We need a remote-controlled tracked demolition robot with a hydraulic breaker. It's for contractors and hire firms who strip concrete inside standing buildings, where rubble falls and nobody should be near the arm. Think 40 a year. It has to get through an opening 1.8 m wide and weigh 5.5 t without its tool, because of the floors. From one spot it should work all round, 6 m out, 6.5 m up a wall and 2.5 m down a pit, often over or under a beam that must stay. It must carry tools up to 750 kg and stand firm with one at 6 m in any direction. The breaker should hit with at least 900 J.

Power is the site's 380 V through a 125 A socket, with a 45 kW motor and no engine. It should drive at 2 km/h and climb a 15 degree trailer ramp. The operator may stand 80 m off and works by eye; if the radio link drops, everything stops. Tools get changed on site with hand tools, and the hire firm's own fitters do the repairs, so whatever wears must be easy to get and easy to reach.

I want the works cost under 90,000 euros. We're a plate and welding shop: nothing over 25 mm goes on our cutting table, and there's one boring machine, which is always booked. Welding hours are what we run out of first.

The designer's answer:

**Keeping it upright in a 1.8 m doorway**

The hardest case is 750 kg at 6 m over the side. I allow 1,130 kg for the arm and 2,000 kg for the turret, with the turret's centre 0.3 m behind the slewing axis. At the mass asked for, the whole machine's centre then lies (750 × 5.0 + 1,130 × 2.2 − 2,000 × 0.3) / 6,250 = 0.90 m towards the tool. Tracks that pass the doorway have their chains 0.65 m from the middle, so on tracks alone it falls over. Ballast behind the turret would need about another tonne just to reach balance, and the mass limit rules that out.

So it gets four folding legs. Their pads stand with their middles 1.11 m out to each side, and fold up to within 0.71 m of the middle, inside the tracks' 0.80 m. Each leg has a 100 mm bore cylinder: 142 kN on a 190 mm lever, over 770 mm to the foot, is 35 kN. Four of them lift 140 kN against a machine of about 65 kN with the heaviest tool. With that tool at full reach over one corner, the foot there carries about 38 kN. Its load-holding valve keeps it up, at 20 MPa in a cylinder rated for 24. The turret still carries a cast-iron tail of about 450 kg, which is also the cooler's grille.

**The arm**

To put a chisel on a point at a chosen angle takes three hinges in the arm's plane. That leaves no freedom to pass over or under a beam, so I use four: three links of 950, 2,580 and 1,385 mm, and the tool. The short first link moves the foot of the second 1.2 m fore and aft. It costs one more weldment and cylinder.

With the last three members level, the tip is 480 + 704 + 2,580 + 1,385 + 1,649 = 6.80 m from the slewing axis. Upright, it reaches 7.4 m. With link 1 fully forward, link 2 at 45 degrees below level, and link 3 and the tool plumb, it is 3.3 m below the floor.

At full reach a 750 kg tool and the links ask about 66 kN m at the shoulder. A geared joint like the slewing drive gives 12 kN m from a 900 mm ring, so the arm works by cylinders. They must hold at their worst stroke end, at 19 MPa and 95 % efficiency:

- A2, shoulder, 160/80 mm, pulling: 272 kN × 271 mm = 74 kN m, against 66.
- A3, elbow, 140 mm: 278 kN × 199 mm = 55 kN m, against 51. This is the tightest.
- A4, third link, 110 mm: 171 kN × 121 mm = 21 kN m, against 19.
- A5, tool: about 12 kN m, against 5. It works through rockers and a push link, which give 135 degrees of tilt.

The operator steers by eye, which needs no encoders. The stroke ends are the stops, and the arm's cylinders are cushioned over their last 20 or 30 mm. Load-holding valves on the cylinders keep the arm up if a hose bursts.

**Power, slewing and travel**

A 95 cm³ load-sensing pump at 1,474 rpm gives 140 L/min. At 19 MPa that is 44 kW in the oil, so a limiter trims the flow when speed and pressure peak together. The motor draws 85 A and starts direct on line with the pump at no stroke. That saves a soft starter but leaves the site to bear the inrush.

For slewing, a 36 cm³ motor, a 20:1 gearbox and a 6:1 ring give 12 kN m. Arm and tool at full reach are some 37,000 kg m², so they reach 22.5 degrees a second in about 1.2 s. A six-way swivel takes oil down to tracks and legs while the turret turns 180 degrees each way; the mains lead hangs on the turret, so it can't turn without end. Nothing in the model ends the turn yet; the angle sensor called for on the slewing ring must do that too.

Each track has 4.6 kN m on a sprocket of 187 mm pitch radius, or 49 kN for the pair. A 15 degree ramp asks 17 kN, and rolling about 6 more.

**Spending few welding and boring hours**

At 40 a year, welded plate beats castings for frame and arm, as there are no patterns to pay for. One hollow section, 200 × 160 × 12, makes the cross members, the necks to the legs, the tube in link 1 and the whole beam of link 2. A plate box for link 2 would need four seams of 2.3 m. The tail is the exception: it wants mass and 38 mm walls, which we can't cut, so it is sand-cast.

Plate stops at 25 mm, too short a seat for a pin. Turned bosses 50 or 55 mm long are therefore welded into the plates, and each link is line-bored once afterwards. Pins come in two diameters, 70 mm at shoulder, elbow and A2's base, and 60 mm elsewhere. They run in greased bronze bushes. Slit taper sleeves lock them in the bosses, except at the coupler, so a worn joint needs a pin and bushes, with no welding. Motors, pump, valves, cylinders, slewing ring, tracks and breaker are bought.

**Changing tools, and where hoses can live**

The tool hangs by two pairs of opposed hooks, and two hand-turned locks spread the arm's pins into them. A powered coupler would need its own oil lines and valve; this needs a 30 mm spanner and a hexagon key, and the breaker's hoses have quick couplings. Prying puts an estimated 490 MPa into the hook's throat, so its cheeks are of 450 HB wear plate.

Hoses pass the shoulder in loops at its side, and some cross through link 1 by a 120 × 80 mm slot. I keep that slot small because the shoulder's shear runs past it: an estimated 238 MPa at relief, in plate that yields at 345. Fatigue from hammering and prying, here and in the hook's throat, has yet to be worked out before release. Folded steel guards cover the arm's cylinders, and sheet walls line the well in which the arm moves.

**Putting it together and getting back in**

Frames are welded, bored and painted first. Running gear, legs, swivel and slewing ring follow, then the turret. The arm goes on with its breaker while the deck is open, then the tail, tank, power unit and cabinet, and last the hoses and covers. A tube through the oil tank lets the A2 base pin out without draining it. That pin and the shoulder pin come out only to the left, with that cover off; whether that will do is for the buyer to say.

**Check against the brief**

The lighter lower frame and the sensors called for under mass and standing firm aren't in the model below yet, and both hold up its release.

- Opening of 1.8 m: met, 1.60 m with the legs folded.
- Mass of 5.5 t without tool: missed. The budget was 6,020 kg with the breaker; the parts add up to an estimated 6,370 kg, some 350 over, of which the tracks' rubber pads are 80. The deck is of 15 mm plate, about 240 kg; at 25 mm it would weigh 160 more. At full reach each arm cheek hands the slewing ring about 44 kN where it crosses it, an estimated 150 MPa in the deck and the ring welded under it. Whether the bearing's maker accepts so thin a seat is to be asked. The lower frame must give the rest, with strength and balance worked out again, and whether it can is still to be shown.
- Reach of 6 m, 6.5 m up, 2.5 m down, all round: met, with 6.8 (6 over the side, with the tool level), 7.4 and 3.3 m. The fourth hinge gives the freedom to pass a beam, but which beams the arm clears, over and under, must still be drawn out.
- Tool of 750 kg: met at every arm joint's worst stroke end. A3 has only 8 % in hand at 19 MPa, on estimated masses, but the 24 MPa for which pump and cylinders are rated gives it 70 kN m against 51.
- Standing firm at 6 m: missed, as nothing yet keeps a heavy tool within safe reach. I estimate the centre at 0.90 m against pads at 1.11 m. At the full 6.8 m it is 1.07 m, almost no reserve. A limit on the chisel's radius wouldn't do: with the links level and the chisel tilted down to 6 m, the centre is still at (750 × 5.6 + 1,130 × 2.6 − 2,000 × 0.3) / 6,250 = 1.05 m. Angle sensors on slewing ring and arm, and a switch on each leg, must let the controller stop arm and slewing before the centre passes 0.90 m over the side, allow the arm out only while all four legs are down, and keep them down until it is back in. Still to be worked out are the sensors' places, their leads past the arm's hinges and through the swivel, and how far arm and turret run on after a stop; then the whole is to be tested.
- Breaker of 900 J: met, 1,048 J.
- 45 kW, 380 V, 125 A socket: met in running; the starting current is to be tested on site supplies.
- 2 km/h and the ramp: met in speed and pull, 2.5 km/h, and 49 kN against 23. The ramp asks a friction of 0.27, more than wet steel on steel gives, so the shoes carry bolt-on rubber pads that stand 12 mm proud of the grousers. They pass the legs by about 25 mm when a worn track is tensioned. Their grip on a wet trailer ramp is to be tested.
- Radio at 80 m: to be tested between concrete walls; the receiver is rated for 100 m. A lost link opens its stop relays, which cut the valve coils and the motor.
- Tool change by hand: met, though the breaker's grease line has no quick coupling and the strap round its hoses has to be undone.
- Repairs by the hirer's fitters: partly met. Hoses are standard and pins draw out on site, but pins and bushes are our own parts, which we must keep in stock, and the shoulder pin and A2's base pin need the left cover off. Whether that is easy enough is a question to the buyer.
- Falling rubble: to be tested, above all the hoses and the guards' screws under hammering.
- 90,000 euros: not costed, nor are the welding and boring hours counted; both are due before release. The single hollow section, cut plate, hand-turned coupler and direct starting serve it; the angle sensors take back what leaving out encoders saved.

design.py (build123d, millimetres) builds the pieces and their assembly, and ends with product, the parts list, where each made piece names the folder of its shop programs. Its other words: bodies: what moves as one, the first standing still; joins: how the copies of a body hold; joints: a tree, each at 0 in the pose drawn; stops: copies that meet at the end of a range; loops: pins that close a linkage; couples: gears, screws, belts and cables; springs: their two ends; cables: drawn only; order: each copy with the way it comes from, and how far; show: about six seconds of the product at work; yearly: how many are made in a year; spec: the ratings, loads, sizes and flows of such a product; drives: what moves each axis; tools: tool points with their payload. Part 1 of 6:

FILE: design.py
"""Radio-controlled tracked demolition robot, 5.5 t and 45 kW, on its outriggers with a hydraulic breaker.

The slewing axis is x = 0, the arm points to -x, and the floor is z = 0.
"""
import math
from collections import defaultdict, namedtuple

from build123d import *


Tap = namedtuple("Tap", "d mouth into depth blind")
Ram = namedtuple("Ram", "bore rod barrel closed stroke neck piston base_pin base_eye rod_eye valve spread pad space cushion", defaults=[None, 85, 3, 0])
X, Y, Z = Vector(1, 0, 0), Vector(0, 1, 0), Vector(0, 0, 1)
SIDES = (-1, 1)


def taps(d, mouths, into, depth, blind=False):
    return [Tap(d, Vector(mouth), Vector(into), depth, blind) for mouth in mouths]


def ring(radius, count, *z, start=0):
    turns = [math.radians(start + 360 * k / count) for k in range(count)]
    return [(radius * math.cos(t), radius * math.sin(t), *z) for t in turns]


def grid(xs, ys, *z):
    return [(x, y, *z) for x in xs for y in ys]


def both(value, about=0):
    return about - value, about + value


def along(origin, angle, u, n=0):
    """The point u along a link that leaves origin at that angle, and n towards its back."""
    cos, sin = math.cos(math.radians(angle)), math.sin(math.radians(angle))
    return origin[0] + u * cos + n * sin, origin[1] + u * sin - n * cos


def bearing(a, b):
    return math.degrees(math.atan2(b[1] - a[1], b[0] - a[0]))


# ---- Standard sizes
PITCH = {3: 0.5, 5: 0.8, 6: 1, 8: 1.25, 10: 1.5, 12: 1.75, 14: 1.5, 16: 2, 20: 2.5, 22: 1.5, 27: 2, 50: 1.5}
FINE = (14, 22, 27, 50)  # oil ports to ISO 9974, panel devices and glands
CORE = {3: 2.5, 5: 4.2, 6: 5, 8: 6.8, 10: 8.5, 12: 10.2, 14: 12.5, 16: 14, 20: 17.5, 22: 20.5, 27: 25}
CLEAR = {3: 3.4, 5: 5.5, 6: 6.6, 8: 9, 10: 11, 12: 13.5, 16: 17.5, 20: 22, 22: 23, 27: 28}
HEXAGON = {8: (13, 5.3), 10: (16, 6.4), 12: (18, 7.5), 16: (24, 10), 20: (30, 12.5)}  # across flats, height
SOCKET = {5: (8.5, 4), 6: (10, 5), 8: (13, 6), 10: (16, 8), 12: (18, 10), 16: (24, 14), 20: (30, 17)}  # head, key
NUT_HEIGHT, CLINCH_HOLE = {8: 6.8, 10: 8.4, 16: 14.8}, 8.7  # ISO 4032; self-clinching nut M6
BUTTON = {6: (10.5, 3.3, 4), 8: (14, 4.4, 5), 10: (17.5, 5.5, 6)}  # head, height, key
SUNK_HEAD = 26.9  # ISO 10642 M12
FIT_UP = 0.3  # play of a piece that is welded into another
BOX_W, BOX_H, BOX_WALL, BOX_R = 200, 160, 12, 24  # the one hollow section of frames and arm

# ---- Pivots: ground pins run in flanged bronze bushes; each end cap drives a slit sleeve up the pin's cone and locks it in the boss
PIN, MAIN_PIN, PIN_PLAY, BUSH_PRESS = 60, 70, 0.08, 0.1
BUSH_WALL, BUSH_LENGTH, BUSH_FLANGE, BUSH_LIP = 5, 50, 3.5, 5
GROOVE_W, GROOVE_DEPTH = 4, 1.25  # four along each bore bring the grease to the loaded side
PIVOT_GAP, SEAL_CORD = 4, 4.5  # an O-ring round each flange shuts the gap between tube and boss
BOSS_D, BOSS_LENGTH, MAIN_BOSS_D, MAIN_BOSS_LENGTH = 92, 50, 120, 55
TUBE_D, TUBE_HALF, MAIN_TUBE_D, ELBOW_TUBE_HALF, SHOULDER_TUBE_HALF = 95, 76, 110, 101, 131
CAP_D, MAIN_CAP_D, CAP_T, FLAT_CAP_T = 72, 85, 16, 8
WIDE_FORK, LUG_FORK, HORN_FORK, ELBOW_FORK, SHOULDER_FORK = 130, 102, 78, 160, 190  # half widths over the bosses
PIN_BACK, PIN_THREAD, CONE_LENGTH, CONE_SLOPE = 3, 35, 27, 1 / 6  # the pin stands back from the boss's face
WEDGE_LENGTH, WEDGE_PROUD, WEDGE_SLIT, WEDGE_GRIP = 22, 1, 4, 0.1
NIPPLE, NIPPLE_THREAD = 8, 6  # DIN 71412 A; it fills the room between the two bushes of a tube

# ---- Arm: pins as (along the link, towards its back)
A2 = (-480, 900)
LINK_1, LINK_2, LINK_3, ROCKER = 950, 2580, 1385, 428
ANGLE_1, ANGLE_2, ANGLE_3, TOOL_ANGLE, ROCKER_ANGLE = 66.8, 134.2, 228.8, 270, 168.3
A2_BASE, A2_ROD, A3_BASE = (620, 900), (400, 95), (467, -60)
A3_ROD, A4_BASE = (1265, -168), (1478, -216)
HEEL, HORN, ROCKER_FOOT, ROCKER_ROD, TOOL_PIN = (323, -152), (45, 196), (1211, 0), (317, 61), (105, 302)
A3 = along(A2, ANGLE_1, LINK_1)
A4 = along(A3, ANGLE_2, LINK_2)
A5 = along(A4, ANGLE_3, LINK_3)
ROCKER_PIVOT = along(A4, ANGLE_3, *ROCKER_FOOT)
ROCKER_TIP = along(ROCKER_PIVOT, ROCKER_ANGLE, ROCKER)
PUSH_FOOT = along(A5, TOOL_ANGLE, *TOOL_PIN)
PUSH_LINK, LOCK_SPAN = math.dist(PUSH_FOOT, ROCKER_TIP), math.hypot(*TOOL_PIN)
LINK_1_INSIDE, LINK_1_T, LINK_1_BOX, LINK_1_BACK = 105, 25, 205, (520, 790, 68, 20)
LINK_1_SLOT, LINK_1_SLOT_W = ((165, 26), (205, 26)), 80  # no larger than the four hoses need
HOSE_BLOCK_AT, HOSE_BLOCK_TURN, HOSE_BLOCK_T, HOSE_BLOCK_ROWS, HOSE_BLOCK_LAYERS = (300, 100), -10, 30, (-32, 0, 32), (45, 75)  # on link 1
HOSE, TOOL_HOSE, LEG_HOSE, A2_HOSE, A3_HOSE, RETURN_HOSE = 21, 32, 16, 28, 25, 44  # outside; bores 12, 19, 10, 19, 16 and 32
LINK_2_BOX, LINK_2_RISE, LINK_2_T = (75, 2385), 20, 20
LINK_3_INSIDE, LINK_3_T, LINK_3_WEB = 60, 15, 10
LINK_3_TOP = [(125, 38), (1130, 38)]
LINK_3_BELLY = [(80, -30), (330, -72), (490, -122), (1130, -74)]
ROCKER_T, PUSH_INSIDE, PUSH_T, PUSH_WEB = 25, 35, 20, (65, 32, 8)
HOSE_PLATE_AT, HOSE_PLATE_T, HOSE_PLATE_REACH, HOSE_PORTS = 1853, 20, 70, (68, 0, -77)
HOSE_YOKE_AT, HOSE_YOKE_T, HOSE_YOKE_REACH, HOSE_YOKE_ENDS = 690, 20, 70, (-90, 104)
HOSE_BAR_T, WING_T = 6, 6
PORT, TOOL_PORT = 22, 27  # threads of the hose fittings: M22 x 1.5, and M27 x 2 for the breaker
BULKHEAD_NUT, UNION_GAP, UNION_DEPTH = 10, 3, {PORT: 14, TOOL_PORT: 18}  # a lock nut holds each stud in the plate; the union seats on the stud's end
UNION_OUT = BULKHEAD_NUT + UNION_GAP
GREASE_PORT_TAPS = taps(NIPPLE, [(28, -40, HOSE_PLATE_T)], -Z, HOSE_PLATE_T)
HOSE_YOKE_TAPS = taps(8, grid([HOSE_YOKE_REACH], HOSE_YOKE_ENDS, HOSE_YOKE_T / 2), -X, 16, True)
HOSE_CLIP_AT, HOSE_CLIP_TURN, HOSE_CLIP_H = (231, -8), 15, 34
HOSE_CLIP_HOLES = [along(HOSE_CLIP_AT, HOSE_CLIP_TURN, u) for u in both(23)]
LINK_3_TAPS = taps(8, [(*at, LINK_3_T) for at in HOSE_CLIP_HOLES], -Z, LINK_3_T)

# ---- Cylinders, at 19 MPa. spread: of the guards' screws on barrel and rod; pad: the rod's saddle, from its pin; space: between two guards
# The stroke ends are the only stops, and come before any two pieces meet
PRESSURE, PEAK_PRESSURE, SEAL_EFFICIENCY = 19, 24, 0.95
CUSHION, A2_CUSHION, COLLAR_T, SPEAR_D, CUSHION_PLAY, CUSHION_ROOM = 30, 20, 5, 30, 0.2, 1  # brake the arm before each stroke end
A2_RAM = Ram(160, 80, 186, 850, 530, 110, 60, MAIN_PIN, 206, 156, 80, (0, 70), cushion=A2_CUSHION)
A3_RAM = Ram(140, 80, 162, 1085, 620, 190, 70, PIN, 156, 100, 745, (70, 60), space=6, cushion=CUSHION)
A4_RAM = Ram(110, 63, 130, 900, 553, 115, 60, PIN, 100, 100, 420, (60, 45), cushion=CUSHION)
A5_RAM = Ram(100, 60, 116, 883, 514, 133, 60, PIN, 52, 156, 540, (50, 50), 108, cushion=CUSHION)
LEG_RAM = Ram(100, 50, 116, 587, 389, 54, 34, PIN, 52, 52, 62)
EYE_WALL, RAM_BASE, VALVE_LENGTH, VALVE_HEIGHT, PIPE_TURN = 20, 25, 70, 24, 35
ROD_EYE_R = PIN / 2 + EYE_WALL - 2
A3_FERRULE, A3_TAIL_Y = (545, 615), A3_RAM.barrel / 2 + 15
INNER_GUARD_T, OUTER_GUARD_T, GUARD_GAP, GUARD_BEND, GUARD_EYE = 4, 5, 3, 8, 52
BARREL_PADS = {A3_RAM: (140, 860), A4_RAM: (140,), A5_RAM: (140,)}  # saddles, whose threads lie beside the barrel and not in its wall
A2_GUARD_SPAN, A5_GUARD_SPAN = (66, 690), (94, 690)
SLIDE_D, SLIDE_HEAD, SLIDE_PLAY, SLIDE_PRESS, SLIDE_BACK = 20, 30, 0.3, 0.1, 25  # carries the tail of a guard that has no eyes

# ---- Coupler and breaker
ADAPTER_DROP, ADAPTER_T, CHEEK_INSIDE, CHEEK_LEAD_IN = 200, 25, 85.5, 2
COUPLER_HALF, HOOK_D, HOOK_FLANGE, HOOK_PLAY, LOCK_ANGLE = 140, 72, 4, 0.4, bearing((0, 0), TOOL_PIN)
LOCK_CAP_T, LOCK_CAP_RECESS = 22, (44, 10)
CHISEL_OFFSET, FLANGE_L, FLANGE_W, FLANGE_T = 145, 490, 330, 35
FLANGE_BOLTS = [*grid([217], (-138, -40, 40, 138)), *grid([-217], both(40)), *grid((85, -55), both(138))]
BREAKER_TAPS = taps(20, [(*at, 0) for at in FLANGE_BOLTS], -Z, FLANGE_T)
PORT_AT, HOSE_NOTCH = (5, 143, -155), 56
BREAKER_PORTS = taps(TOOL_PORT, grid(PORT_AT[:1], both(PORT_AT[1]), PORT_AT[2]), -Z, TOOL_PORT + 2, True)
BREAKER_ROWS = [(-30, -142, 178, 122), (-250, -124, 165, 115), (-520, -102, 120, 102), (-790, -96, 122, 100)]  # z, front, back, half width
BREAKER_RETAINER = [(-590, 100, 80), (-618, 142, 106), (-722, 142, 106), (-745, 100, 80)]  # z, back, half width
BREAKER_VALVE, ACCUMULATOR_Z = [(-200, 196, 108), (-290, 196, 100), (-298, 190, 76), (-360, 186, 62), (-420, 122, 50)], -190
BREAKER_LENGTH, TOOL_BUSH_OUT, CHISEL_D, CHISEL_TIP, CHISEL_FLOAT = 867, 54, 100, 1424, 35
PISTON_D, PISTON_Z, PISTON_COLLAR, BLOW, BLOW_JOULES = 95, (-560, -230), (104, -400, -370), 80, 1048
RETAINER_Z, RETAINER_FLAT = (-690, -650), 42
CLAW_INSIDE, CLAW_T, RIB_AT, RIB_T = 147, 15, -35, 12
LOCK_T, SLIDE_T, LOCK_TRAVEL, LOCK_SCREW, JAM_NUT = 25, 10, 56, (145, 52), 10
BAR_END, EYE_FACE, SPINDLE_X, SPINDLE_D, SPINDLE_THREAD, LOCK_NUT_L = 92, 250, (76, 190), 20, 90, 84  # along the line of the two pins
SPINDLE_L, SPINDLE_TIP = SPINDLE_X[1] - SPINDLE_X[0], 2
LOCK_WINDOW, SPANNER_WINDOW = (110, 38), (150, 184, 72)  # the second takes a 30 spanner's head
LOCK_BAR_TAPS = taps(12, [(*LOCK_SCREW, LOCK_T)], -Z, LOCK_T)
LOCK_NUT_TAPS = taps(SPINDLE_D, [(0, 0, 0)], Z, LOCK_NUT_L)

# ---- Lower frame
FRAME_T, BEAM_END, BEAM_HALF, BEAM_SIDE, BEAM_FLOOR, BEAM_TOP = 12, 1090, 250, 238, 235, 490
BOX_Z = BEAM_FLOOR + BOX_H / 2
CROSS_AT, BULKHEAD_AT, NECK_FROM, GUSSET_AT = 400, (756, 1074), 735, 110
BEAM_HOSE_HOLE = (640, 330)
HATCH_AT, HATCH_L, HATCH_W, HATCH_T = 725, 590, 380, 4
HATCH_HOLES = grid((-275, 0, 275), both(170))
HATCH_TAPS = {s: taps(8, [(s * HATCH_AT + x, y, FRAME_T) for x, y in HATCH_HOLES], -Z, FRAME_T) for s in SIDES}
BELLY_WINDOW, BELLY_HOLES, BELLY_T = (180, 150), grid(both(200), both(170)), 8  # reaches the swivel's ports
BELLY_TAPS = taps(10, [(*at, 0) for at in BELLY_HOLES], Z, FRAME_T)
SWIVEL_HOLES, SWIVEL_FLANGE = ring(88, 4, start=45), 13
SWIVEL_TAPS = taps(12, [(*at, 0) for at in SWIVEL_HOLES], Z, FRAME_T)  # the swivel hangs under the beam's top and comes out by the belly window
SELECTOR_AT, SELECTOR_HOLES = (-620, 0), grid(both(50), both(105))
SELECTOR_TAPS = taps(10, [(SELECTOR_AT[0] + x, y, FRAME_T) for x, y in SELECTOR_HOLES], -Z, FRAME_T)
FLOOR_EARTH_TAPS = taps(8, [(600, 0, FRAME_T)], -Z, FRAME_T)
CROSS_HALF_CAP, TIE_REACH = BOX_W / 2 + FRAME_T, 90

# ---- Slewing ring, 900 outside, module 6: 108 internal teeth and a pinion of 18
MODULE, RING_TEETH, PINION_TEETH, RING_BOLTS = 6, 108, 18, 24
RING_D, RACE_H, RACE_STEP, BALL_TRACK, INNER_BOLTS, OUTER_BOLTS = 900, 80, 10, 396, 360, 428
SEAT_Z, SEAT_T, DRUM_R, DRUM_T = 613, 22, 398, 12
SEAT_LIP, PILOT_PLAY, SLEW_PILOT = 3, 0.1, 150  # facing each seat leaves a lip that centres its race
INNER_RACE_D, SEAT_INSIDE, DECK_RING_INSIDE = 2 * BALL_TRACK - 2, 2 * (INNER_BOLTS - 30), 2 * (OUTER_BOLTS - 30)
SEAT_CLAMPS, DECK_CLAMPS = ring(DRUM_R + 5, 12), ring(RING_D / 2 + 10, 12)  # hold the seats down for facing
RACE_NIPPLE_TAPS = [hole for s in SIDES for hole in taps(NIPPLE, [(0, s * RING_D / 2, 30)], -s * Y, 8)]
PINION_AT = (0, -MODULE * (RING_TEETH - PINION_TEETH) / 2)
SEAT_TAPS = taps(16, ring(INNER_BOLTS, RING_BOLTS, SEAT_T), -Z, SEAT_T)
KEY_HOLE, KEY_HOLES = 20, grid([0], both(OUTER_BOLTS))  # the outer race is bolted from below; a key reaches each bolt through these as the turret turns

# ---- Tracks
TRACK_Y, SHOE_W, CHAIN_PITCH, RAIL, SHOE_FACE, CHAIN_BUSH = 650, 300, 135, 30, 32, 32
SPROCKET, SPROCKET_TEETH, SPROCKET_T, IDLER, IDLER_R = (880, 324), 17, 30, (-820, 292), 200
SPROCKET_R = CHAIN_PITCH / 2 / math.sin(math.radians(360 / SPROCKET_TEETH))
RUN_LINKS, TOP_RISE, BOTTOM_SAG, SAG_SKEW = 13, 28, 38, 1.2
SIDE_HALF, SIDE_T, SIDE_BEND, SIDE_X, SIDE_Z, SIDE_TOP_FROM = 100, 10, 20, (-905, 668), (150, 395), -590
SIDE_STEP, RIM_FROM, FORK_X, FORK_SLOT = SIDE_Z[1] - SIDE_BEND - SIDE_T - 8, -880, (-860, -560), (-630, 60)  # the slot clears the idler at full recoil
ROLLERS, ROLLER_Z, ROLLER_R, ROLLER_HALF = [-503 + 267 * k for k in range(5)], 182, 52, 60  # their treads lie 4 under the idler's
TOP_ROLLER, TOP_ROLLER_R, POST_T, POST_FACE = (18, 458), 36, 20, 56
GUIDE_AT, GUIDE_L, GUIDE_W, GUIDE_T, GUIDE_SPREAD = -700, 326, 20, 12, 50
RAIL_X, RAIL_T, YOKE_PLAY = (-890, -440), 25, (1, 1.5)  # play in height and across, each side
SPRING_SEAT_AT, SPRING_Z, SPRING_SEAT_T = -35, 318, 25
SPRING_X, SPRING_D, SPRING_WIRE, RECOIL, TAKE_UP = (232, 520), 110, 24, 40, (-70, 10)  # from the idler's axle; set to 35 kN, 61 at full recoil
TIE_ROD_D, TIE_HEAD, GREASE_BARREL_D, GREASE_PISTON, GREASE_AT = 30, (50, 535, 555), 76, (44, 650, 670), 630  # 70 of take-up is 3% of wear, and the stroke of 80 frees a link
TENSION_COVER_AT, TENSION_COVER, TENSION_WINDOW, TENSION_SCREWS = (-215, 312), (180, 96, 4), (100, 70), both(70)
TENSION_COVER_TAPS = {s: taps(8, [(TENSION_COVER_AT[0] + x, s * SIDE_HALF, TENSION_COVER_AT[1]) for x in TENSION_SCREWS], -s * Y, SIDE_T) for s in SIDES}
SKIRT_HOLES = grid((-819, -740, -641), [178])
SKIRT_TAPS = taps(10, [(*at, SIDE_T) for at in SKIRT_HOLES], -Z, SIDE_T)
MOTOR_PLATE_T, CASE_BOLTS, HUB_BOLTS, HUB_FACE = 25, ring(107, 9), ring(114, 9), SIDE_HALF - SPROCKET_T / 2
MOTOR_PILOT, MOTOR_GUSSET_X, MOTOR_GUSSET_Z = 170, (540, 700, 775), (247, 378)
CASE_TAPS = taps(12, [(*at, 0) for at in CASE_BOLTS], Z, 24)
HUB_TAPS = taps(12, [(*at, HUB_FACE) for at in HUB_BOLTS], -Z, 25)
ROLLER_TAPS = [tap for s in SIDES for tap in taps(16, [(0, 0, s * (SIDE_HALF - SIDE_T))], -s * Z, 32, True)]
STUB_TAPS = taps(16, [(0, 0, -POST_FACE)], Z, 32, True)
GREASE_RAM_TAPS = taps(20, [(SPRING_SEAT_AT - IDLER[0], 0, 0)], -X, 32, True)
GREASE_VALVE_TAPS = taps(NIPPLE, [(GREASE_AT, 0, GREASE_BARREL_D / 2)], -Z, 10)

# ---- Outriggers: points as (out from the middle, up), in the plane of a leg
LEG_X, SPLAY, LEG_PIVOT, LEG_TOE_PIN = 1230, 6, (345, 320), (1116, 125)
LEG_RAM_BASE = along(LEG_PIVOT, 101, 245)
BRACKET_INSIDE, BRACKET_T, BRACKET_FLAT, BRACKET_BEND, BRACKET_Z = 60, 15, 125, 30, (223, 400)
BRACKET_COVER_T, BRACKET_HOLES = 6, grid(both(70), both(55, BOX_Z))
BRACKET_FLANGE_HALF = 230
BRACKET_LAND, TONGUE_Z = 12, 300  # room for the neck's upper weld; the beam's sides run on to the bracket under the folded legs
LASHING_EYE, LASHING_HOLE, LASHING_T, LASHING_Y, LASHING_Z = (50, 42, 48), 42, 20, 109, 283  # reach, radius and half its foot; 60 kN each, for slings and chains
LEG_HALF, TOE_HALF, LEG_T, LEG_BEND, RIDGE, ROOF_SLOPE, ROOF_FALL = 112, 74, 10, 18, (480, 623), -30.3, 0.22
TOE, TOE_T, BELLY = 1205, 10, ((600, 247), (980, 85))
EAR_T, EAR_LAP = 12, 160  # a doubler inside each ear runs that far along the belly
LEG_TAPER = (LEG_HALF - TOE_HALF) / (TOE - LEG_PIVOT[0])
PAD_T, FOOT_T, FOOT_S, FOOT_HALF = 15, 20, (960, 1270), 135
FOOT_HOLES = [*grid([1242], both(98)), *grid([1010], both(117))]
PAD_TAPS = taps(10, [(*at, PAD_T) for at in FOOT_HOLES], -Z, 13, True)
KNEE_HALF, KNEE_T, KNEE_LIFT, KNEE_SPAN, KNEE_SCREWS, KNEE_SCREW_DROP = 128, 5, 17, (-45, 90), (24, 62), 90
KNEE_STUD_D, KNEE_STUD_L = 25, 26
KNEE_STUD_TAPS = taps(10, [(0, 0, KNEE_STUD_L)], -Z, KNEE_STUD_L)

# ---- Turret
DECK_Z, DECK_T, TURRET_HALF, TURRET_X, TURRET_TOP, SHOULDER_R, SLOT_HALF = 740, 15, 750, (-610, 765), 1658, 135, 233
COVER_T, UPRIGHT_T, BORDER = 3, 20, 70
DECK_RING_T = DECK_Z - DECK_T - SEAT_Z - RACE_H - RACE_STEP
DECK_RING_TAPS = taps(16, ring(OUTER_BOLTS, RING_BOLTS, 0), Z, DECK_RING_T)
DECK_HALF = TURRET_HALF - COVER_T
BAY_Y, BAY_HALF = (DECK_HALF + SLOT_HALF) / 2, (DECK_HALF - SLOT_HALF) / 2
BROW = ((TURRET_X[0], 1470), (-228, TURRET_TOP))
CHEEK_Y, CHEEK_T = 135, 25
SHACKLE_AT, SHACKLE_HOLE = (-325, 910), 36  # the turret is lifted by these holes in its cheeks and two M16 eye bolts in the ledge
SILL_H, SIDE_SCREW_Z, SILL_SCREW_X, TOP_SCREW_Y, ROOF_SCREW_Y = 26, (840, 1100, 1360), (-433, 122, 677), (300, 560), 180
INTAKE, SCOOP_X, SCOOP_Z, SCOOP_DEPTH, SCOOP_T = ((-467, 1026), (-467, 873), (633, 898), (633, 1012)), (-500, 670), (862, 1040), 34, 2
SCOOP_TABS, SCOOP_TAB, SCOOP_LIP = 4, 50, 12
GAUGE_AT, GAUGE_WINDOW, GAUGE_SPREAD, GAUGE_T = (509, 1400), (62, 150), 50, 24
LAMP_ROW, LAMP_ROW_WINDOW, LAMP_ROW_X = (-346, 798), (176, 46), (-406, -366, -326, -286)
STARTER_AT, STARTER_WINDOW = (-162, 814), (114, 74, 17)
TRIM_LIP, TRIM_PROUD = 7, 2
DOOR_WINDOW_AT, DOOR_WINDOW = (30, 1448), (570, 130, 55)
NOSE_PLAN, NOSE_T, NOSE_BEND = [(0, BAY_HALF), (-215, 205), (-270, 140)], 4, 6
NOSE_SIDE = [(0, 718), (0, 1468), (-270, 1285), (-270, 829), (-158, 718)]
NOSE_HOLES, NOSE_HOLE_D = grid([60 * k - 90 for k in range(4)], [880 + 70 * k for k in range(6)]), 34
LID_ANGLE = bearing(NOSE_SIDE[2], NOSE_SIDE[1])
LAMP_AT, LAMP_SIZE, LAMP_EARS, HOOD_T, HOOD_SCREWS = -165, (120, 150, 20), both(78), 3, grid(both(35), [10])
LID_TAPS = taps(6, grid([LAMP_AT + x for x in LAMP_EARS], [0], NOSE_T), -Z, NOSE_T)
LAMP_TAPS = [tap for s in SIDES for tap in taps(6, [(x, s * LAMP_SIZE[1] / 2, z) for x, z in HOOD_SCREWS], -s * Y, 12, True)]
WEIGHT_DEPTH, WEIGHT_WALL, WEIGHT_DRAFT, WEIGHT_R, GRILLE_Z, GRILLE = 160, 38, 2, 120, [1030 + 72 * k for k in range(7)], (540, 40)
WEIGHT_HOLES = [*grid(both(728), (800, 1200, 1450)), *grid(both(430), [TURRET_TOP - 22])]
WEIGHT_TAPS = taps(12, [(*at, 0) for at in WEIGHT_HOLES], Z, 24, True)
DOWEL, DOWEL_L, DOWEL_PLAY, DOWEL_DEPTH, WEIGHT_DOWELS = 16, 50, 0.5, 32, grid(both(728), [1000])  # the weight hangs on them before its screws go in
LIFT_OUT = Y.rotate(Axis.X, 30)  # an M20 for a hoist ring, in the rounded top and over the centre of mass
LIFT_AT = Vector(0, TURRET_TOP - (WEIGHT_DEPTH - WEIGHT_R) * math.tan(math.radians(WEIGHT_DRAFT)) - WEIGHT_R / math.cos(math.radians(WEIGHT_DRAFT)),
                 WEIGHT_DEPTH - WEIGHT_R) + LIFT_OUT * WEIGHT_R
WEIGHT_LIFT_TAPS = taps(20, [LIFT_AT], -LIFT_OUT, WEIGHT_WALL + 2)
SHELF_Z, SHELF_T, SHELF_Y, SHELF_RIM, SHELF_GAP = 1266, 5, (250, 700), 100, 25
DAMPER_Y, DAMPER_OUT, DAMPER_D, DAMPER_H, DAMPER_STUD = (305, 645), 52, 50, 40, 20  # shelf and cabinet ride on four rubber mounts, at 7 Hz
HANGER_W, HANGER_T, HANGER_SCREWS, SHELF_SCREW_Z = 70, 6, both(18), 1296
HANGER_Z, SHELF_SCREW_Y = SHELF_Z - SHELF_T - DAMPER_H, [y + step for y in DAMPER_Y for step in HANGER_SCREWS]
DAMPER_TAPS = taps(8, [(0, 0, DAMPER_H)], -Z, 13, True)
COOLER_HOLES, FAN_Z = grid(both(250), (1060, 1500)), 1270
FRONT_EDGE_TAPS = {s: taps(10, grid([s * BAY_HALF], SIDE_SCREW_Z, UPRIGHT_T / 2), -s * X, 20, True) for s in SIDES}
FRONT_SHELF_TAPS = taps(8, grid([y - BAY_Y for y in SHELF_SCREW_Y], [SHELF_SCREW_Z], UPRIGHT_T), -Z, UPRIGHT_T)
REAR_EDGE_TAPS = {s: taps(10, grid([s * DECK_HALF], SIDE_SCREW_Z, UPRIGHT_T / 2), -s * X, 20, True) for s in SIDES}
REAR_TOP_TAPS = {s: taps(10, grid([s * y for y in TOP_SCREW_Y], [TURRET_TOP - COVER_T], UPRIGHT_T / 2), -Y, 20, True) for s in SIDES}
REAR_ROOF_TAPS = taps(10, grid(both(ROOF_SCREW_Y), [TURRET_TOP - COVER_T], UPRIGHT_T / 2), -Y, 20, True)
REAR_SHELF_TAPS = taps(8, grid(SHELF_SCREW_Y, [SHELF_SCREW_Z], 0), Z, UPRIGHT_T)
REAR_COOLER_TAPS = taps(8, [(*at, UPRIGHT_T) for at in COOLER_HOLES], -Z, UPRIGHT_T)
REAR_EARTH_TAPS = taps(8, [(250, 1420, 0)], Z, UPRIGHT_T)
REAR_BAY_Y, REAR_BAY_HALF, REAR_BAY_Z, BAFFLE_LAP = 481, 196, (790, TURRET_TOP - COVER_T - BORDER), 11
SILL_TAPS = taps(10, grid(SILL_SCREW_X, [UPRIGHT_T / 2], SILL_H / 2), -Y, UPRIGHT_T)
# Walls line the arm's well. Leads and the return hose pass between its cut-off corner and the tank
WELL_BACK, WELL_CORNER, WELL_BEND, WELL_SCREW_Z = 160, 70, 6, (1270, 1430)
WELL_LOW = {"left": 1240, "right": 1000, "flange": 1180, "back": 1330}  # lower edges: over the hoses, the cheek, the motor's flange and the cylinder
WELL_TAPS = {s: taps(8, grid([s * BAY_HALF], WELL_SCREW_Z, UPRIGHT_T / 2), -s * X, 16, True) for s in SIDES}
WELL_TOP, WELL_TOP_T = (40, 300), 10
WELL_TOP_TAPS = taps(10, grid([WELL_TOP[0] / 2], both(120), WELL_TOP_T), -Z, WELL_TOP_T)

# ---- Cable arm
POST_X, POST_D, JOURNAL, ARM_Z, ARM_SIZE, ARM_T, SLEEVE_D = 590, 88, 40, 1688, (770, 70, 50), 4, 54
LEDGE_X, LEDGE_HALF, LEDGE_T, ROOF_FROM, LEAD_SLOT = 520, 200, 15, WELL_BACK, (109, 58)  # an arc about the post, and its width
LEDGE_TAPS = taps(10, grid([550], both(100), LEDGE_T), -Z, LEDGE_T)
LEDGE_LIFT_TAPS = taps(16, grid([705], both(155), LEDGE_T), -Z, LEDGE_T)
LEAD_D, LEAD_HEIGHT, LEAD_CLAMPS, TRIM_T = 30, 22, (330, 630), 3
TIE_HOLES, PLUG_AT, SWING, ARM_STOP_T, ARM_TIE_T = grid((290, 590), [9]), (826, -116), 35, 12, 6
STOP_ROOM, ARM_EDGE = ARM_STOP_T + 1.5, 0.5  # between the post's shoulder and the arm; the flanges' lower edge
ARM_END_PLAY = 0.6  # under the post's cap
ARM_EARTH_TAPS = taps(8, [(60, 0, 0)], Z, ARM_TIE_T)

# ---- Power unit: IEC frame 225M with feet and FF400 flange, pump with SAE D flange
MOTOR_AT, SHAFT_HEIGHT, MOTOR_FEET = (30, 460, 1025), 225, grid((149, 460), both(178))
BELL_LENGTH, CRADLE_T, MOUNT_D, MOUNT_H, MOUNT_SPREAD = 255, 20, 70, 40, 230
MOUNT_X, PUMP_PILOT, PUMP_SHAFT_OUT = both(265, 195), 12.7, 75  # the mounts stand evenly about the unit's centre of mass; SAE J744 D
FLANGE_HOLES, PUMP_HOLES = ring(200, 8, start=22.5), grid(both(80.8), both(80.8))
MOTOR_FOOT_BOLTS = taps(16, [(*at, -SHAFT_HEIGHT) for at in MOTOR_FEET], Z, 28)
MOTOR_FLANGE_BOLTS = taps(16, [(0, *at) for at in FLANGE_HOLES], X, 26)
PUMP_SHAFT_D, BELL_TAPS = 44.4, taps(20, [(-BELL_LENGTH, *at) for at in PUMP_HOLES], X, 22)
MOUNT_TAPS = taps(12, [(0, 0, MOUNT_H)], -Z, 16, True)
MOUNTS = grid([MOTOR_AT[0] + x for x in MOUNT_X], both(MOUNT_SPREAD, MOTOR_AT[1]))
PRESSURE_PORT = ((-220, -110, 30), (-185, -118, -3))  # an elbow, on the pump

# ---- Tank, valves and slew drive
TANK_X, TANK_Y, TANK_Z, TANK_T, TANK_FLOOR_T, TANK_LID_T = (200, 690), (-700, -215), (771, 1571), 4, 6, 8
TANK_FOOT_W, TANK_FOOT_T, TANK_BOLTS = 40, 25, grid((175, 715), (-640, -258))
SUCTION_AT, SUCTION_D, SUCTION_WALL, SUCTION_L = (300, 850), 51, 3, 50
FILTER_AT, BREATHER_AT, SENSOR_AT, FILLER_D = (320, -525), (580, -340), (450, -480), 130
CLEAN_OUT_AT, CLEAN_OUT_D, CLEAN_OUT_COVER, CLEAN_OUT_HOLES, GASKET_T = (350, -322), 150, (204, 5), ring(88, 6), 2
CLEAN_OUT_TAPS = taps(8, [(CLEAN_OUT_AT[0] + x, CLEAN_OUT_AT[1] + y, TANK_LID_T) for x, y in CLEAN_OUT_HOLES], -Z, TANK_LID_T)
TANK_BAFFLE, TUNNEL_D, TUNNEL_WALL, TUNNEL_OUT = (560, -450, 1400), 88.9, 3.2, 6
FILTER_HOLES = ring(68, 4, start=45)
FILTER_TAPS = taps(8, [(FILTER_AT[0] + x, FILTER_AT[1] + y, TANK_LID_T) for x, y in FILTER_HOLES], -Z, TANK_LID_T)
PORT_BOSS_D, PORT_BOSS_TAPS = 40, taps(PORT, [(0, 0, 0)], Z, PORT)
DRAIN_BOSS_D, DRAIN_BOSS_TAPS = 45, taps(TOOL_PORT, [(0, 0, 0)], Z, TOOL_PORT)  # the pump's case drain is DN19: 0.2 bar at 10 L/min of cold oil
DRAIN_AT, PUMP_DRAIN_AT = (450, -560, TANK_Z[0] - PORT), (360, TANK_Y[1], 820)
MOTOR_DRAINS = {"slew": (TANK_X[0], -270, 1166), "swivel": (TANK_X[0], -392, 1040)}
GAUGE_BOSSES, GAUGE_BOSS_D, GAUGE_BOSS_L = [(GAUGE_AT[0], TANK_Y[0], z) for z in both(GAUGE_SPREAD, GAUGE_AT[1])], 22, 16
GAUGE_TAPS = taps(10, [(0, 0, 0)], Z, GAUGE_BOSS_L)
STAND_AT, STAND_SIZE, STAND_T = (-200, -540), (470, 220, 130), 6  # the shoulder pin is drawn out to the left, in front of it
SECTIONS, SECTION_PITCH, VALVE_END, VALVE_PORT_Z, VALVE_HOLES = 10, 38, 210, 142, grid(both(215), both(75))
SECTION_X = [SECTION_PITCH * (k - (SECTIONS - 1) / 2) for k in range(SECTIONS)]
VALVE_TOP = DECK_Z + STAND_SIZE[2] + VALVE_PORT_Z
VALVE_ELBOWS = {**{(section, -1): 160 for section in range(5)}, (0, 1): 196}  # height of the ports that face link 1
SENSOR_LENGTH, SENSOR_PORT = 62, 14
SENSOR_PORT_TAPS = taps(SENSOR_PORT, [(VALVE_END + 20, 0, 75)], -X, 15, True)
STAND_BOLTS = taps(10, [(*at, STAND_SIZE[2]) for at in VALVE_HOLES], -Z, STAND_T)
SLEW_SEAT, SLEW_SEAT_T = (260, 180), 22  # faced and bored in the welded deck, from the centre of the ring's seat
SLEW_FACE, SLEW_LAND = SLEW_SEAT[0] + 2, 17
SLEW_CLAMPS = grid(both(SLEW_FACE / 2 + 9), both(60))  # in the lands at its ends, hold it down for facing
SLEW_HOLES, SLEW_Z = [*grid(both(108), both(24)), *grid(both(80), both(66))], DECK_Z + SLEW_SEAT_T
SLEW_TAPS = taps(16, [(*at, SLEW_SEAT_T) for at in SLEW_HOLES], -Z, SLEW_SEAT_T)
TORQUE_HOLES, TORQUE_T = grid([150], both(45)), 10
STEM_HALF, STEM_FLOAT, STEM_DROP, PORT_HALF, STEM_PORT_Z, ACCESS_D = 38, 6, 3, 20, (290, 330, 370), 40
PANEL_Y, PANEL_T, PANEL_X, PANEL_H, PILOT_HOLE = -722, 3, (-450, -90), 118, 22.5
PANEL_HOLES = grid((-436, -104), [-696])
DECK_NIPPLE_AT = (715, 90)  # under the deck; a line takes its grease to the A2 cylinder's base eye
DECK_TAPS = {name: taps(d, [(*at, DECK_T) for at in spots], -Z, DECK_T) for name, d, spots in (
    ("torque arm", 12, TORQUE_HOLES), ("mounts", 12, MOUNTS), ("tank", 12, TANK_BOLTS), ("panel", 8, PANEL_HOLES),
    ("grease", NIPPLE, [DECK_NIPPLE_AT]))}

# ---- Cabinet: x to the front, y up, z out from its back
CABINET_AT, CABINET, CABINET_T, CABINET_BEND = (30, 408), (660, 344, 270), 3, 4
DOOR_OPENING, DOOR_SEAL_T, DOOR_SEAL_GAP, DOOR_HOOD = (both(302), (24, 320)), 6, 4, 34
DOOR_Z = CABINET[2] + CABINET_T + DOOR_SEAL_GAP
CABINET_FEET, GLANDS, GLAND = grid(both(280), (60, 190)), grid((60, 135, 210, 285), [185]), 50
DEVICES = {"Main breaker": (-245, 180, 105, 160, 90, 3), "Contactor": (-125, 172, 90, 200, 130, 3),  # middle, width, height, depth, poles
           "Phase monitor": (-45, 252, 23, 90, 100, 3), "Safety relay": (-45, 100, 23, 100, 115, 3),
           "Control breaker": (30, 90, 54, 85, 70, 3), "Power supply": (35, 240, 85, 125, 125, 4), "Controller": (192, 240, 200, 120, 45, 6)}
DEVICE_EAR, MOUNTING_T, ISOLATOR_SHAFT = 9, 6, 8
DEVICE_Z = CABINET_T + MOUNTING_T
EARTH_AT, DOOR_EARTH_AT = (-290, 40), (-260, 70)
LUG_T, LUG_BARREL, LUG_TURNS, WASHER_T = 2, (11, 17, 36), (110, 45, -10), 1.6  # the lugs of mains, motor and door fan out from the stud
DEVICE_TAPS = {name: taps(5, grid([x], both(h / 2 + DEVICE_EAR, y), MOUNTING_T), -Z, MOUNTING_T) for name, (x, y, _, h, *_) in DEVICES.items()}
BOARD_AT, BOARD, BOARD_HOLES, STANDOFF_D, STANDOFF_H = (150, 88), (120, 80, 1.6), grid(both(55), both(35)), 4.2, 12
BOARD_TERMINALS = {"supply": (2, 33), "controller": (-53, 22), "safety relay": (-53, -14), "fan": (53, 16), "lamps": (53, -4), "valves": (53, -24)}
BOARD_CORNER, BOARD_HOLE, POLE_PITCH, TERMINAL_H = 3, 3.2, 5.08, 10
STANDOFF_TAPS = taps(3, [(0, 0, STANDOFF_H)], -Z, STANDOFF_H)
DOOR_HOLES = [*grid((-316, -105, 105, 316), (13, 331)), *grid(both(316), [CABINET[1] / 2])]
DOOR_TAPS = taps(6, [(*at, CABINET_T) for at in DOOR_HOLES], -Z, CABINET_T)
DOOR_LAMPS, DOOR_BUTTONS, DOOR_STOP = grid((110, 160, 210), [212]), grid((110, 160, 210), [155]), (20, 182)
RECEIVER_AT, RECEIVER_HOLES = (-460, 600), grid([0], both(68))
RECEIVER_SOCKET, AERIAL_AT, AERIAL_H, AERIAL_STUD = 76, (-100, 330), 130, 16  # the aerial stands on the right cover, behind the elbow
SHELF_CABINET_TAPS = taps(6, [(CABINET_AT[0] - x, CABINET_AT[1] + z, 0) for x, z in CABINET_FEET], -Z, SHELF_T)
SHELF_RECEIVER_TAPS = taps(6, [(RECEIVER_AT[0] + x, RECEIVER_AT[1] + y, 0) for x, y in RECEIVER_HOLES], -Z, SHELF_T)


# ======== Sketching and features

def lobe(centre, radius):
    """A round end about a pin, in an outline that runs anticlockwise."""
    return *centre, 0, radius


def path(points, closed=True):
    """Lines through points (x, y), with rounded corners (x, y, r) and lobes."""
    spots = [(Vector(*p[:2]), *(*p, 0, 0)[2:4]) for p in points]
    runs = []
    for (a, _, ra), (b, _, rb) in zip(spots, spots[1:] + spots[:closed]):
        heading = math.radians(bearing(tuple(a), tuple(b))) - math.asin((rb - ra) / (b - a).length)
        way, right = Vector(math.cos(heading), math.sin(heading)), Vector(math.sin(heading), -math.cos(heading))
        runs.append([a + right * ra, b + right * rb, way])
    corners = list(zip(runs, runs[1:] + runs[:closed], spots[1:] + spots[:closed]))
    for before, after, (_, r, _) in corners:
        back = r * math.tan(math.radians(before[2].get_angle(after[2])) / 2)
        before[1], after[0] = before[1] - before[2] * back, after[0] + after[2] * back
    arcs = [Edge.make_tangent_arc(before[1], before[2], after[0]) for before, after, (_, r, big) in corners if r or big]
    return Wire([Edge.make_line(a, b) for a, b, _ in runs] + arcs)


def outline(points, mode=Mode.ADD):
    add(Face(path(points)), mode=mode)


def window(xs, ys, r=0, mode=Mode.SUBTRACT):
    outline([(xs[0], ys[0], r), (xs[1], ys[0], r), (xs[1], ys[1], r), (xs[0], ys[1], r)], mode)


def panel(xs, ys, r=0):
    window(xs, ys, r, Mode.ADD)


def holes(d, *centres):
    with Locations(*[tuple(centre)[:2] for centre in centres]):
        Circle(d / 2, mode=Mode.SUBTRACT)


def slot(a, b, width, mode=Mode.SUBTRACT):
    outline([lobe(a, width / 2), lobe(b, width / 2)], mode)


def turns(points):
    """1 at each corner of a line that turns left, -1 where it turns right."""
    return [1 if (b[0] - a[0]) * (c[1] - b[1]) > (b[1] - a[1]) * (c[0] - b[0]) else -1 for a, b, c in zip(points, points[1:], points[2:])]


def skin(points, t, r):
    """The right-hand face of a folded sheet: it is the outer one at a left turn."""
    return [points[0], *((*p, r + t * (way > 0)) for p, way in zip(points[1:], turns(points))), points[-1]]


def strip(points, t, r):
    """Section of a sheet that lies to the left of points, with inside bend radius r."""
    lefts = [Vector(a[1] - b[1], b[0] - a[0]).normalized() for a, b in zip(points, points[1:])]
    mitres = [lefts[0], *((a + b) / (1 + a.dot(b)) for a, b in zip(lefts, lefts[1:])), lefts[-1]]
    other = [(p[0] + t * m.X, p[1] + t * m.Y) for p, m in zip(points, mitres)]
    outline(skin(points, t, r) + skin(other[::-1], t, r))


def trimmed_sheet(plane, points, t, r, length, view, shape, start=-2000):
    """A folded sheet whose face is trimmed to shape as seen on the plane view, and thickened so that its edges stay square."""
    edges = (plane.location * path(skin(points, t, r), False)).edges()
    cutter = Solid.extrude(view.offset(start).location * Face(path(shape)), view.z_dir * 4000)
    sheet = Shell([face for edge in edges for face in (Face.extrude(edge, plane.z_dir * length) & cutter).faces()])
    (x0, y0), (x1, y1) = points[:2]
    left = (plane.x_dir * (y0 - y1) + plane.y_dir * (x1 - x0)).normalized()
    facing = max((face.normal_at().dot(left) for face in sheet.faces()), key=abs)
    add(Solid.thicken(sheet, math.copysign(t, facing)))


def barrel(d, a, b, mode=Mode.ADD):
    way = Vector(b) - Vector(a)
    add(Solid.make_cylinder(d / 2, way.length, Plane(Vector(a), z_dir=way)), mode=mode)


def studs(d, starts, way, mode=Mode.ADD):
    add([Solid.make_cylinder(d / 2, Vector(way).length, Plane(Vector(start), z_dir=way)) for start in starts], mode=mode)


def bore(d, starts, way):
    studs(d, starts, way, Mode.SUBTRACT)


def block(xs, ys, zs, r=0, mode=Mode.ADD):
    box = Solid.make_box(abs(xs[1] - xs[0]), abs(ys[1] - ys[0]), abs(zs[1] - zs[0]), Plane((min(xs), min(ys), min(zs))))
    add(box.fillet(r, box.edges().filter_by(Axis.Z)) if r else box, mode=mode)


def hexagon(flats, a, b, mode=Mode.ADD):
    way = Vector(b) - Vector(a)
    face = Plane(Vector(a), z_dir=way).location * Face(path(ring(flats / math.sqrt(3), 6)))
    add(Solid.extrude(face, way), mode=mode)


def turned(points, axis=Axis.Z, mode=Mode.ADD):
    """Revolves a half section of points (radius, place along the axis)."""
    plane = Plane.XZ if axis == Axis.Z else Plane.YX
    add(Solid.revolve(plane.location * Face(path(points)), 360, axis), mode=mode)


def tap(*groups):
    """Tapped holes at their major diameter; a blind one is drilled three pitches deeper."""
    cutters = []
    for hole in (hole for group in groups for hole in group):
        plane = Plane(hole.mouth, z_dir=hole.into)
        cutters.append(Solid.make_cylinder(hole.d / 2, hole.depth, plane))
        if hole.blind:
            cutters.append(Solid.make_cylinder(CORE[hole.d] / 2, 3 * PITCH[hole.d], plane.offset(hole.depth)))
    add(cutters, mode=Mode.SUBTRACT)


def pierce(d, *groups):
    """Plain holes where screws go through to their nuts."""
    add([Solid.make_cylinder(d / 2, hole.depth, Plane(hole.mouth, z_dir=hole.into)) for group in groups for hole in group], mode=Mode.SUBTRACT)


def sleeve(outside, inside, length, edge=1):
    """Half section of a turned ring, with a lead-in on all four edges."""
    a, b = inside / 2, outside / 2
    return [(a + edge, 0), (b - edge, 0), (b, edge), (b, length - edge), (b - edge, length), (a + edge, length), (a, length - edge), (a, edge)]

def hollow_section(length):
    with BuildPart() as part:
        with BuildSketch(Plane.YZ):
            RectangleRounded(BOX_W, BOX_H, BOX_R)
            RectangleRounded(BOX_W - 2 * BOX_WALL, BOX_H - 2 * BOX_WALL, BOX_R - BOX_WALL, mode=Mode.SUBTRACT)
        extrude(amount=length)
    return part.part


def gear_outline(teeth, inner, outer, thick):
    """Involute teeth from radius inner to outer, thick at the pitch circle; the first lies along x."""
    pitch, pressure = MODULE * teeth / 2, math.radians(20)
    base = pitch * math.cos(pressure)

    def flank(radius, middle, side):
        angle = math.acos(min(base / radius, 1))
        half = thick / 2 / pitch + math.tan(pressure) - pressure - math.tan(angle) + angle
        return Vector(radius * math.cos(middle + side * half), radius * math.sin(middle + side * half))

    start, edges = max(inner, base), []
    for k in range(teeth):
        middle, following = 2 * math.pi * k / teeth, 2 * math.pi * (k + 1) / teeth
        edges += [Edge.make_three_point_arc(*(flank(r, middle, side) for r in (start, (start + outer) / 2, outer))) for side in SIDES]
        edges.append(Edge.make_line(flank(outer, middle, -1), flank(outer, middle, 1)))
        edges.append(Edge.make_line(flank(inner, middle, 1), flank(inner, following, -1)))
        if inner < base:
            edges += [Edge.make_line(flank(inner, middle, side), flank(base, middle, side)) for side in SIDES]
    return Face(Wire(edges))


# ======== Pins, bushes and bosses

def pin_taps(half, d=20, back=PIN_BACK):
    return [hole for s in SIDES for hole in taps(d, [(0, 0, s * (half - back))], -s * Z, PIN_THREAD, True)]


def tapped_pin(d, half, thread=20, back=PIN_BACK, cone=CONE_LENGTH):
    r, end = (d - PIN_PLAY) / 2, half - back
    tip = r - cone * CONE_SLOPE
    with BuildPart() as part:
        turned([(0, -end), (tip, -end), (r, cone - end), (r, end - cone), (tip, end), (0, end)])
        tap(pin_taps(half, thread, back))
    return part.part


def make_coupler_pin():
    """Carries the hook sleeves and the locks; its caps seat on its own ends."""
    return tapped_pin(PIN, COUPLER_HALF, back=0, cone=4)


def wedge(d):
    """Drawn as driven home; z = 0 is the face that the cap presses."""
    r, thick = (d + WEDGE_GRIP) / 2, (d - PIN_PLAY) / 2 - (CONE_LENGTH + PIN_BACK + WEDGE_PROUD) * CONE_SLOPE
    with BuildPart() as part:
        turned([(thick + WEDGE_LENGTH * CONE_SLOPE, -WEDGE_LENGTH), (r - 0.4, -WEDGE_LENGTH), (r, 1 - WEDGE_LENGTH), (r, 0), (thick, 0)])
        block((0, d), both(WEDGE_SLIT / 2), (-WEDGE_LENGTH, 0), mode=Mode.SUBTRACT)
    return part.part


def make_pin_sleeve():
    return wedge(PIN)


def make_main_sleeve():
    return wedge(MAIN_PIN)


def make_wide_pin():
    return tapped_pin(PIN, WIDE_FORK)


def make_lug_pin():
    return tapped_pin(PIN, LUG_FORK)


def make_horn_pin():
    return tapped_pin(PIN, HORN_FORK)


def make_bracket_pin():
    return tapped_pin(PIN, HORN_FORK, 12)


def make_elbow_pin():
    return tapped_pin(MAIN_PIN, ELBOW_FORK)


def make_shoulder_pin():
    return tapped_pin(MAIN_PIN, SHOULDER_FORK)


def turned_ring(outside, inside, length, edge=1):
    with BuildPart() as part:
        turned(sleeve(outside, inside, length, edge))
    return part.part


def make_pin_cap():
    return turned_ring(CAP_D, CLEAR[20], CAP_T)


def make_lock_cap():
    (recess, deep), a, b, t = LOCK_CAP_RECESS, CLEAR[20] / 2, CAP_D / 2, LOCK_CAP_T
    with BuildPart() as part:
        turned([(a, 0), (b - 1, 0), (b, 1), (b, t - 1), (b - 1, t), (recess / 2 + 1, t), (recess / 2, t - 1), (recess / 2, t - deep), (a, t - deep)])
    return part.part


def make_hook_sleeve():
    """Lies in the adapter's hook, and keeps pin and lock in their places when the tool is off. Its flange stands on z = 0."""
    a, b, length = (PIN + FIT_UP) / 2, HOOK_D / 2, COUPLER_HALF - LOCK_T - 0.5 - TUBE_HALF - PIVOT_GAP - HOOK_FLANGE
    with BuildPart() as part:
        turned([(a + 1, -length), (b - 1, -length), (b, 1 - length), (b, 0), (BOSS_D / 2, 0), (BOSS_D / 2, HOOK_FLANGE),
                (a + 1, HOOK_FLANGE), (a, HOOK_FLANGE - 1), (a, 1 - length)])
    return part.part


def make_main_cap():
    return turned_ring(MAIN_CAP_D, CLEAR[20], CAP_T)


def make_flat_cap():
    """Passes under the leg's side as it folds, so its screw is sunk."""
    a, b, sunk = CLEAR[12] / 2, CAP_D / 2, (SUNK_HEAD - CLEAR[12]) / 2
    with BuildPart() as part:
        turned([(a, 0), (b - 1, 0), (b, 1), (b, FLAT_CAP_T - 1), (b - 1, FLAT_CAP_T), (a + sunk, FLAT_CAP_T), (a, FLAT_CAP_T - sunk)])
    return part.part


def make_boss():
    return turned_ring(BOSS_D, PIN, BOSS_LENGTH)


def make_main_boss():
    return turned_ring(MAIN_BOSS_D, MAIN_PIN, MAIN_BOSS_LENGTH)


def nipple_taps(outside, pin_d, half):
    return taps(NIPPLE, [(outside / 2, 0, half)], -X, (outside - pin_d) / 2 - BUSH_WALL + 1)


def bush_tube(outside, pin_d, half):
    with BuildPart() as part:
        turned(sleeve(outside, pin_d + 2 * BUSH_WALL, 2 * half))
        tap(nipple_taps(outside, pin_d, half))
    return part.part


TUBES = {"Pivot tube": (TUBE_D, PIN, TUBE_HALF), "Elbow tube": (MAIN_TUBE_D, MAIN_PIN, ELBOW_TUBE_HALF),
         "Shoulder tube": (MAIN_TUBE_D, MAIN_PIN, SHOULDER_TUBE_HALF)}


def make_pivot_tube():
    return bush_tube(*TUBES["Pivot tube"])


def make_elbow_tube():
    return bush_tube(*TUBES["Elbow tube"])


def make_shoulder_tube():
    return bush_tube(*TUBES["Shoulder tube"])


def make_grease_nipple():
    with BuildPart() as part:
        turned([*shank(NIPPLE, NIPPLE_THREAD), (NIPPLE / 2, 3), (2.4, 4.5), (2.4, 6), (3.25, 7.5), (2, 9.5), (0, 9.5)])
        hexagon(9, (0, 0, 0), (0, 0, 3))
    return part.part


def bush(d):
    """The flange stands on z = 0 and takes the side thrust. The bore is cut over size by what pressing closes it."""
    a, b, lip = (d + BUSH_PRESS) / 2, d / 2 + BUSH_WALL + BUSH_PRESS / 2, d / 2 + BUSH_WALL + BUSH_LIP
    with BuildPart() as part:
        turned([(a + 1, -BUSH_LENGTH), (b - 1, -BUSH_LENGTH), (b, 2 - BUSH_LENGTH), (b, 0), (lip, 0), (lip, BUSH_FLANGE),
                (a + 1, BUSH_FLANGE), (a, BUSH_FLANGE - 1), (a, 1 - BUSH_LENGTH)])
        with BuildSketch(Plane.XY.offset(-BUSH_LENGTH)):
            for turn in (0, 90):
                Rectangle(d + 2 * GROOVE_DEPTH, GROOVE_W, rotation=turn)
        extrude(amount=BUSH_LENGTH + BUSH_FLANGE, mode=Mode.SUBTRACT)
    return part.part


def make_bush():
    return bush(PIN)


def make_main_bush():
    return bush(MAIN_PIN)


def flange_d(d):
    return d + 2 * (BUSH_WALL + BUSH_LIP)


def dirt_seal(d):
    with BuildPart() as part:
        Torus((flange_d(d) + SEAL_CORD) / 2, SEAL_CORD / 2)
    return part.part


def make_dirt_seal():
    return dirt_seal(PIN)


def make_main_dirt_seal():
    return dirt_seal(MAIN_PIN)


# ======== Screws

def shank(d, length):
    return [(0, -length), (d / 2 - 0.5, -length), (d / 2, 0.5 - length), (d / 2, 0)]


def make_bolt(d, length):
    flats, high = HEXAGON[d]
    corner = flats / math.sqrt(3) + 0.1
    with BuildPart() as part:
        hexagon(flats, (0, 0, 0), (0, 0, high))
        turned([(0, 0), (corner, 0), (corner, high * 0.85), (flats / 2 - 0.2, high), (0, high)], mode=Mode.INTERSECT)
        turned([*shank(d, length), (0, 0)])
    return part.part


def make_cap_screw(d, length):
    head, key = SOCKET[d]
    with BuildPart() as part:
        turned([*shank(d, length), (head / 2, 0), (head / 2, d * 0.9), (head * 0.44, d), (0, d)])
        hexagon(key, (0, 0, d * 0.45), (0, 0, d), Mode.SUBTRACT)
    return part.part


def make_dome_screw(d, length):
    head, high, key = BUTTON[d]
    with BuildPart() as part:
        turned([*shank(d, length), (head / 2, 0), (head / 2, high * 0.6, high * 0.75), (key * 0.62, high), (0, high)])
        hexagon(key, (0, 0, high * 0.35), (0, 0, high), Mode.SUBTRACT)
    return part.part


def make_sunk_screw(d, length):
    with BuildPart() as part:
        turned([*shank(d, length)[:3], (d / 2, (d - SUNK_HEAD) / 2), (SUNK_HEAD / 2, 0), (0, 0)])
        hexagon(8, (0, 0, -4.5), (0, 0, 0), Mode.SUBTRACT)
    return part.part


def make_board_screw():
    with BuildPart() as part:
        turned([*shank(3, 6), (2.8, 0), (2.8, 1.1), (1.6, 2.4), (0, 2.4)])
    return part.part


def make_nut(d, high=None):
    high = high or NUT_HEIGHT[d]
    with BuildPart() as part:
        hexagon(HEXAGON[d][0], (0, 0, 0), (0, 0, high))
        bore(d, [(0, 0, 0)], Z * high)
    return part.part


def make_jam_nut():
    return make_nut(SPINDLE_D, JAM_NUT)


def make_dowel():
    r = DOWEL / 2
    with BuildPart() as part:
        turned([(0, 0), (r - 0.8, 0), (r, 3), (r, DOWEL_L - 3), (r - 0.8, DOWEL_L), (0, DOWEL_L)])
    return part.part


def make_clinch_nut():
    with BuildPart() as part:
        turned([(3, -0.9), (CLINCH_HOLE / 2, -0.9), (CLINCH_HOLE / 2, 0), (5.5, 0), (5.5, 4), (3, 4)])
    return part.part


# ======== Lower frame

def make_beam_floor():
    with BuildPart() as part:
        with BuildSketch():
            end = [(LEG_X + bracket_face(-BRACKET_INSIDE - BRACKET_T, abs(y)), y, r)
                   for y, r in ((-BEAM_HALF, 0), (-BRACKET_FLAT, BRACKET_BEND), (BRACKET_FLAT, BRACKET_BEND), (BEAM_HALF, 0))]
            outline(end + [(-x, -y, r) for x, y, r in end])
            window(*map(both, BELLY_WINDOW), 60)
        extrude(amount=FRAME_T)
        tap(SELECTOR_TAPS, BELLY_TAPS, FLOOR_EARTH_TAPS)
    return part.part


def make_belly_cover():
    with BuildPart() as part:
        with BuildSketch():
            panel(*(both(half + 40) for half in BELLY_WINDOW), 20)
            holes(CLEAR[10], *BELLY_HOLES)
        extrude(amount=BELLY_T)
    return part.part


def box_notch(middle):
    """The lower edge of a plate steps over a hollow section that lies on the beam's floor."""
    (a, b), top = both((BOX_W + FIT_UP) / 2, middle), BEAM_FLOOR + BOX_H + FIT_UP / 2
    return [(a, BEAM_FLOOR), (a, top, BOX_R), (b, top, BOX_R), (b, BEAM_FLOOR)]


def make_beam_side():
    """A tongue at each end takes a share of the outriggers' moment off the neck."""
    tip, low = LEG_X + bracket_face(-BRACKET_INSIDE - BRACKET_T, BEAM_SIDE - FRAME_T), TONGUE_Z
    end = [(tip, BEAM_FLOOR), (tip, low), (BEAM_END, low, 25), (BEAM_END, BEAM_TOP - FRAME_T)]
    with BuildPart() as part:
        with BuildSketch():
            outline([*box_notch(-CROSS_AT), *box_notch(CROSS_AT), *end, *((-x, *rest) for x, *rest in end[::-1])])
            holes(80, BEAM_HOSE_HOLE)
        extrude(amount=FRAME_T)
    return part.part


def make_bulkhead():
    half, top = BEAM_SIDE - FRAME_T, BEAM_TOP - FRAME_T
    with BuildPart() as part:
        with BuildSketch():
            outline([(-half, BEAM_FLOOR), *box_notch(0), (half, BEAM_FLOOR), (half, top), (-half, top)])
            holes(20, (-160, 430), (160, 430))  # vents
        extrude(amount=FRAME_T)
    return part.part


def make_beam_top():
    side = [(BEAM_END, BEAM_HALF, 10), (520, BEAM_HALF, 80), (200, 450, 120), (-200, 450, 120), (-520, BEAM_HALF, 80), (-BEAM_END, BEAM_HALF, 10)]
    with BuildPart() as part:
        with BuildSketch():
            outline(side + [(-x, -y, r) for x, y, r in side])
            holes(134, (0, 0))
            holes(30, *grid([0], both(DRUM_R - 50)))  # drain the ring's drum
            holes(KEY_HOLE, *KEY_HOLES)
            for s in SIDES:
                window(both(130, s * 595), both(150), 30)
        extrude(amount=FRAME_T)
        tap(SWIVEL_TAPS, *HATCH_TAPS.values())
    return part.part


def make_gusset():
    with BuildPart() as part:
        with BuildSketch():
            outline([(0, 0), (0, -180), (20, -180), (190, -20), (190, 0)])
        extrude(amount=FRAME_T)
    return part.part


def make_hatch():
    with BuildPart() as part:
        with BuildSketch():
            RectangleRounded(HATCH_L, HATCH_W, 15)
            holes(CLEAR[8], *HATCH_HOLES)
        extrude(amount=HATCH_T)
    return part.part


def make_cross_member():
    return hollow_section(2 * (TRACK_Y - SIDE_HALF - FRAME_T))


def make_cross_cap():
    """Closes a cross member's end, and gives it a flat face for a weld all round."""
    with BuildPart() as part:
        with BuildSketch():
            panel(both(CROSS_HALF_CAP), both(BOX_H / 2 + FRAME_T, BOX_Z), 10)
        extrude(amount=FRAME_T)
    return part.part
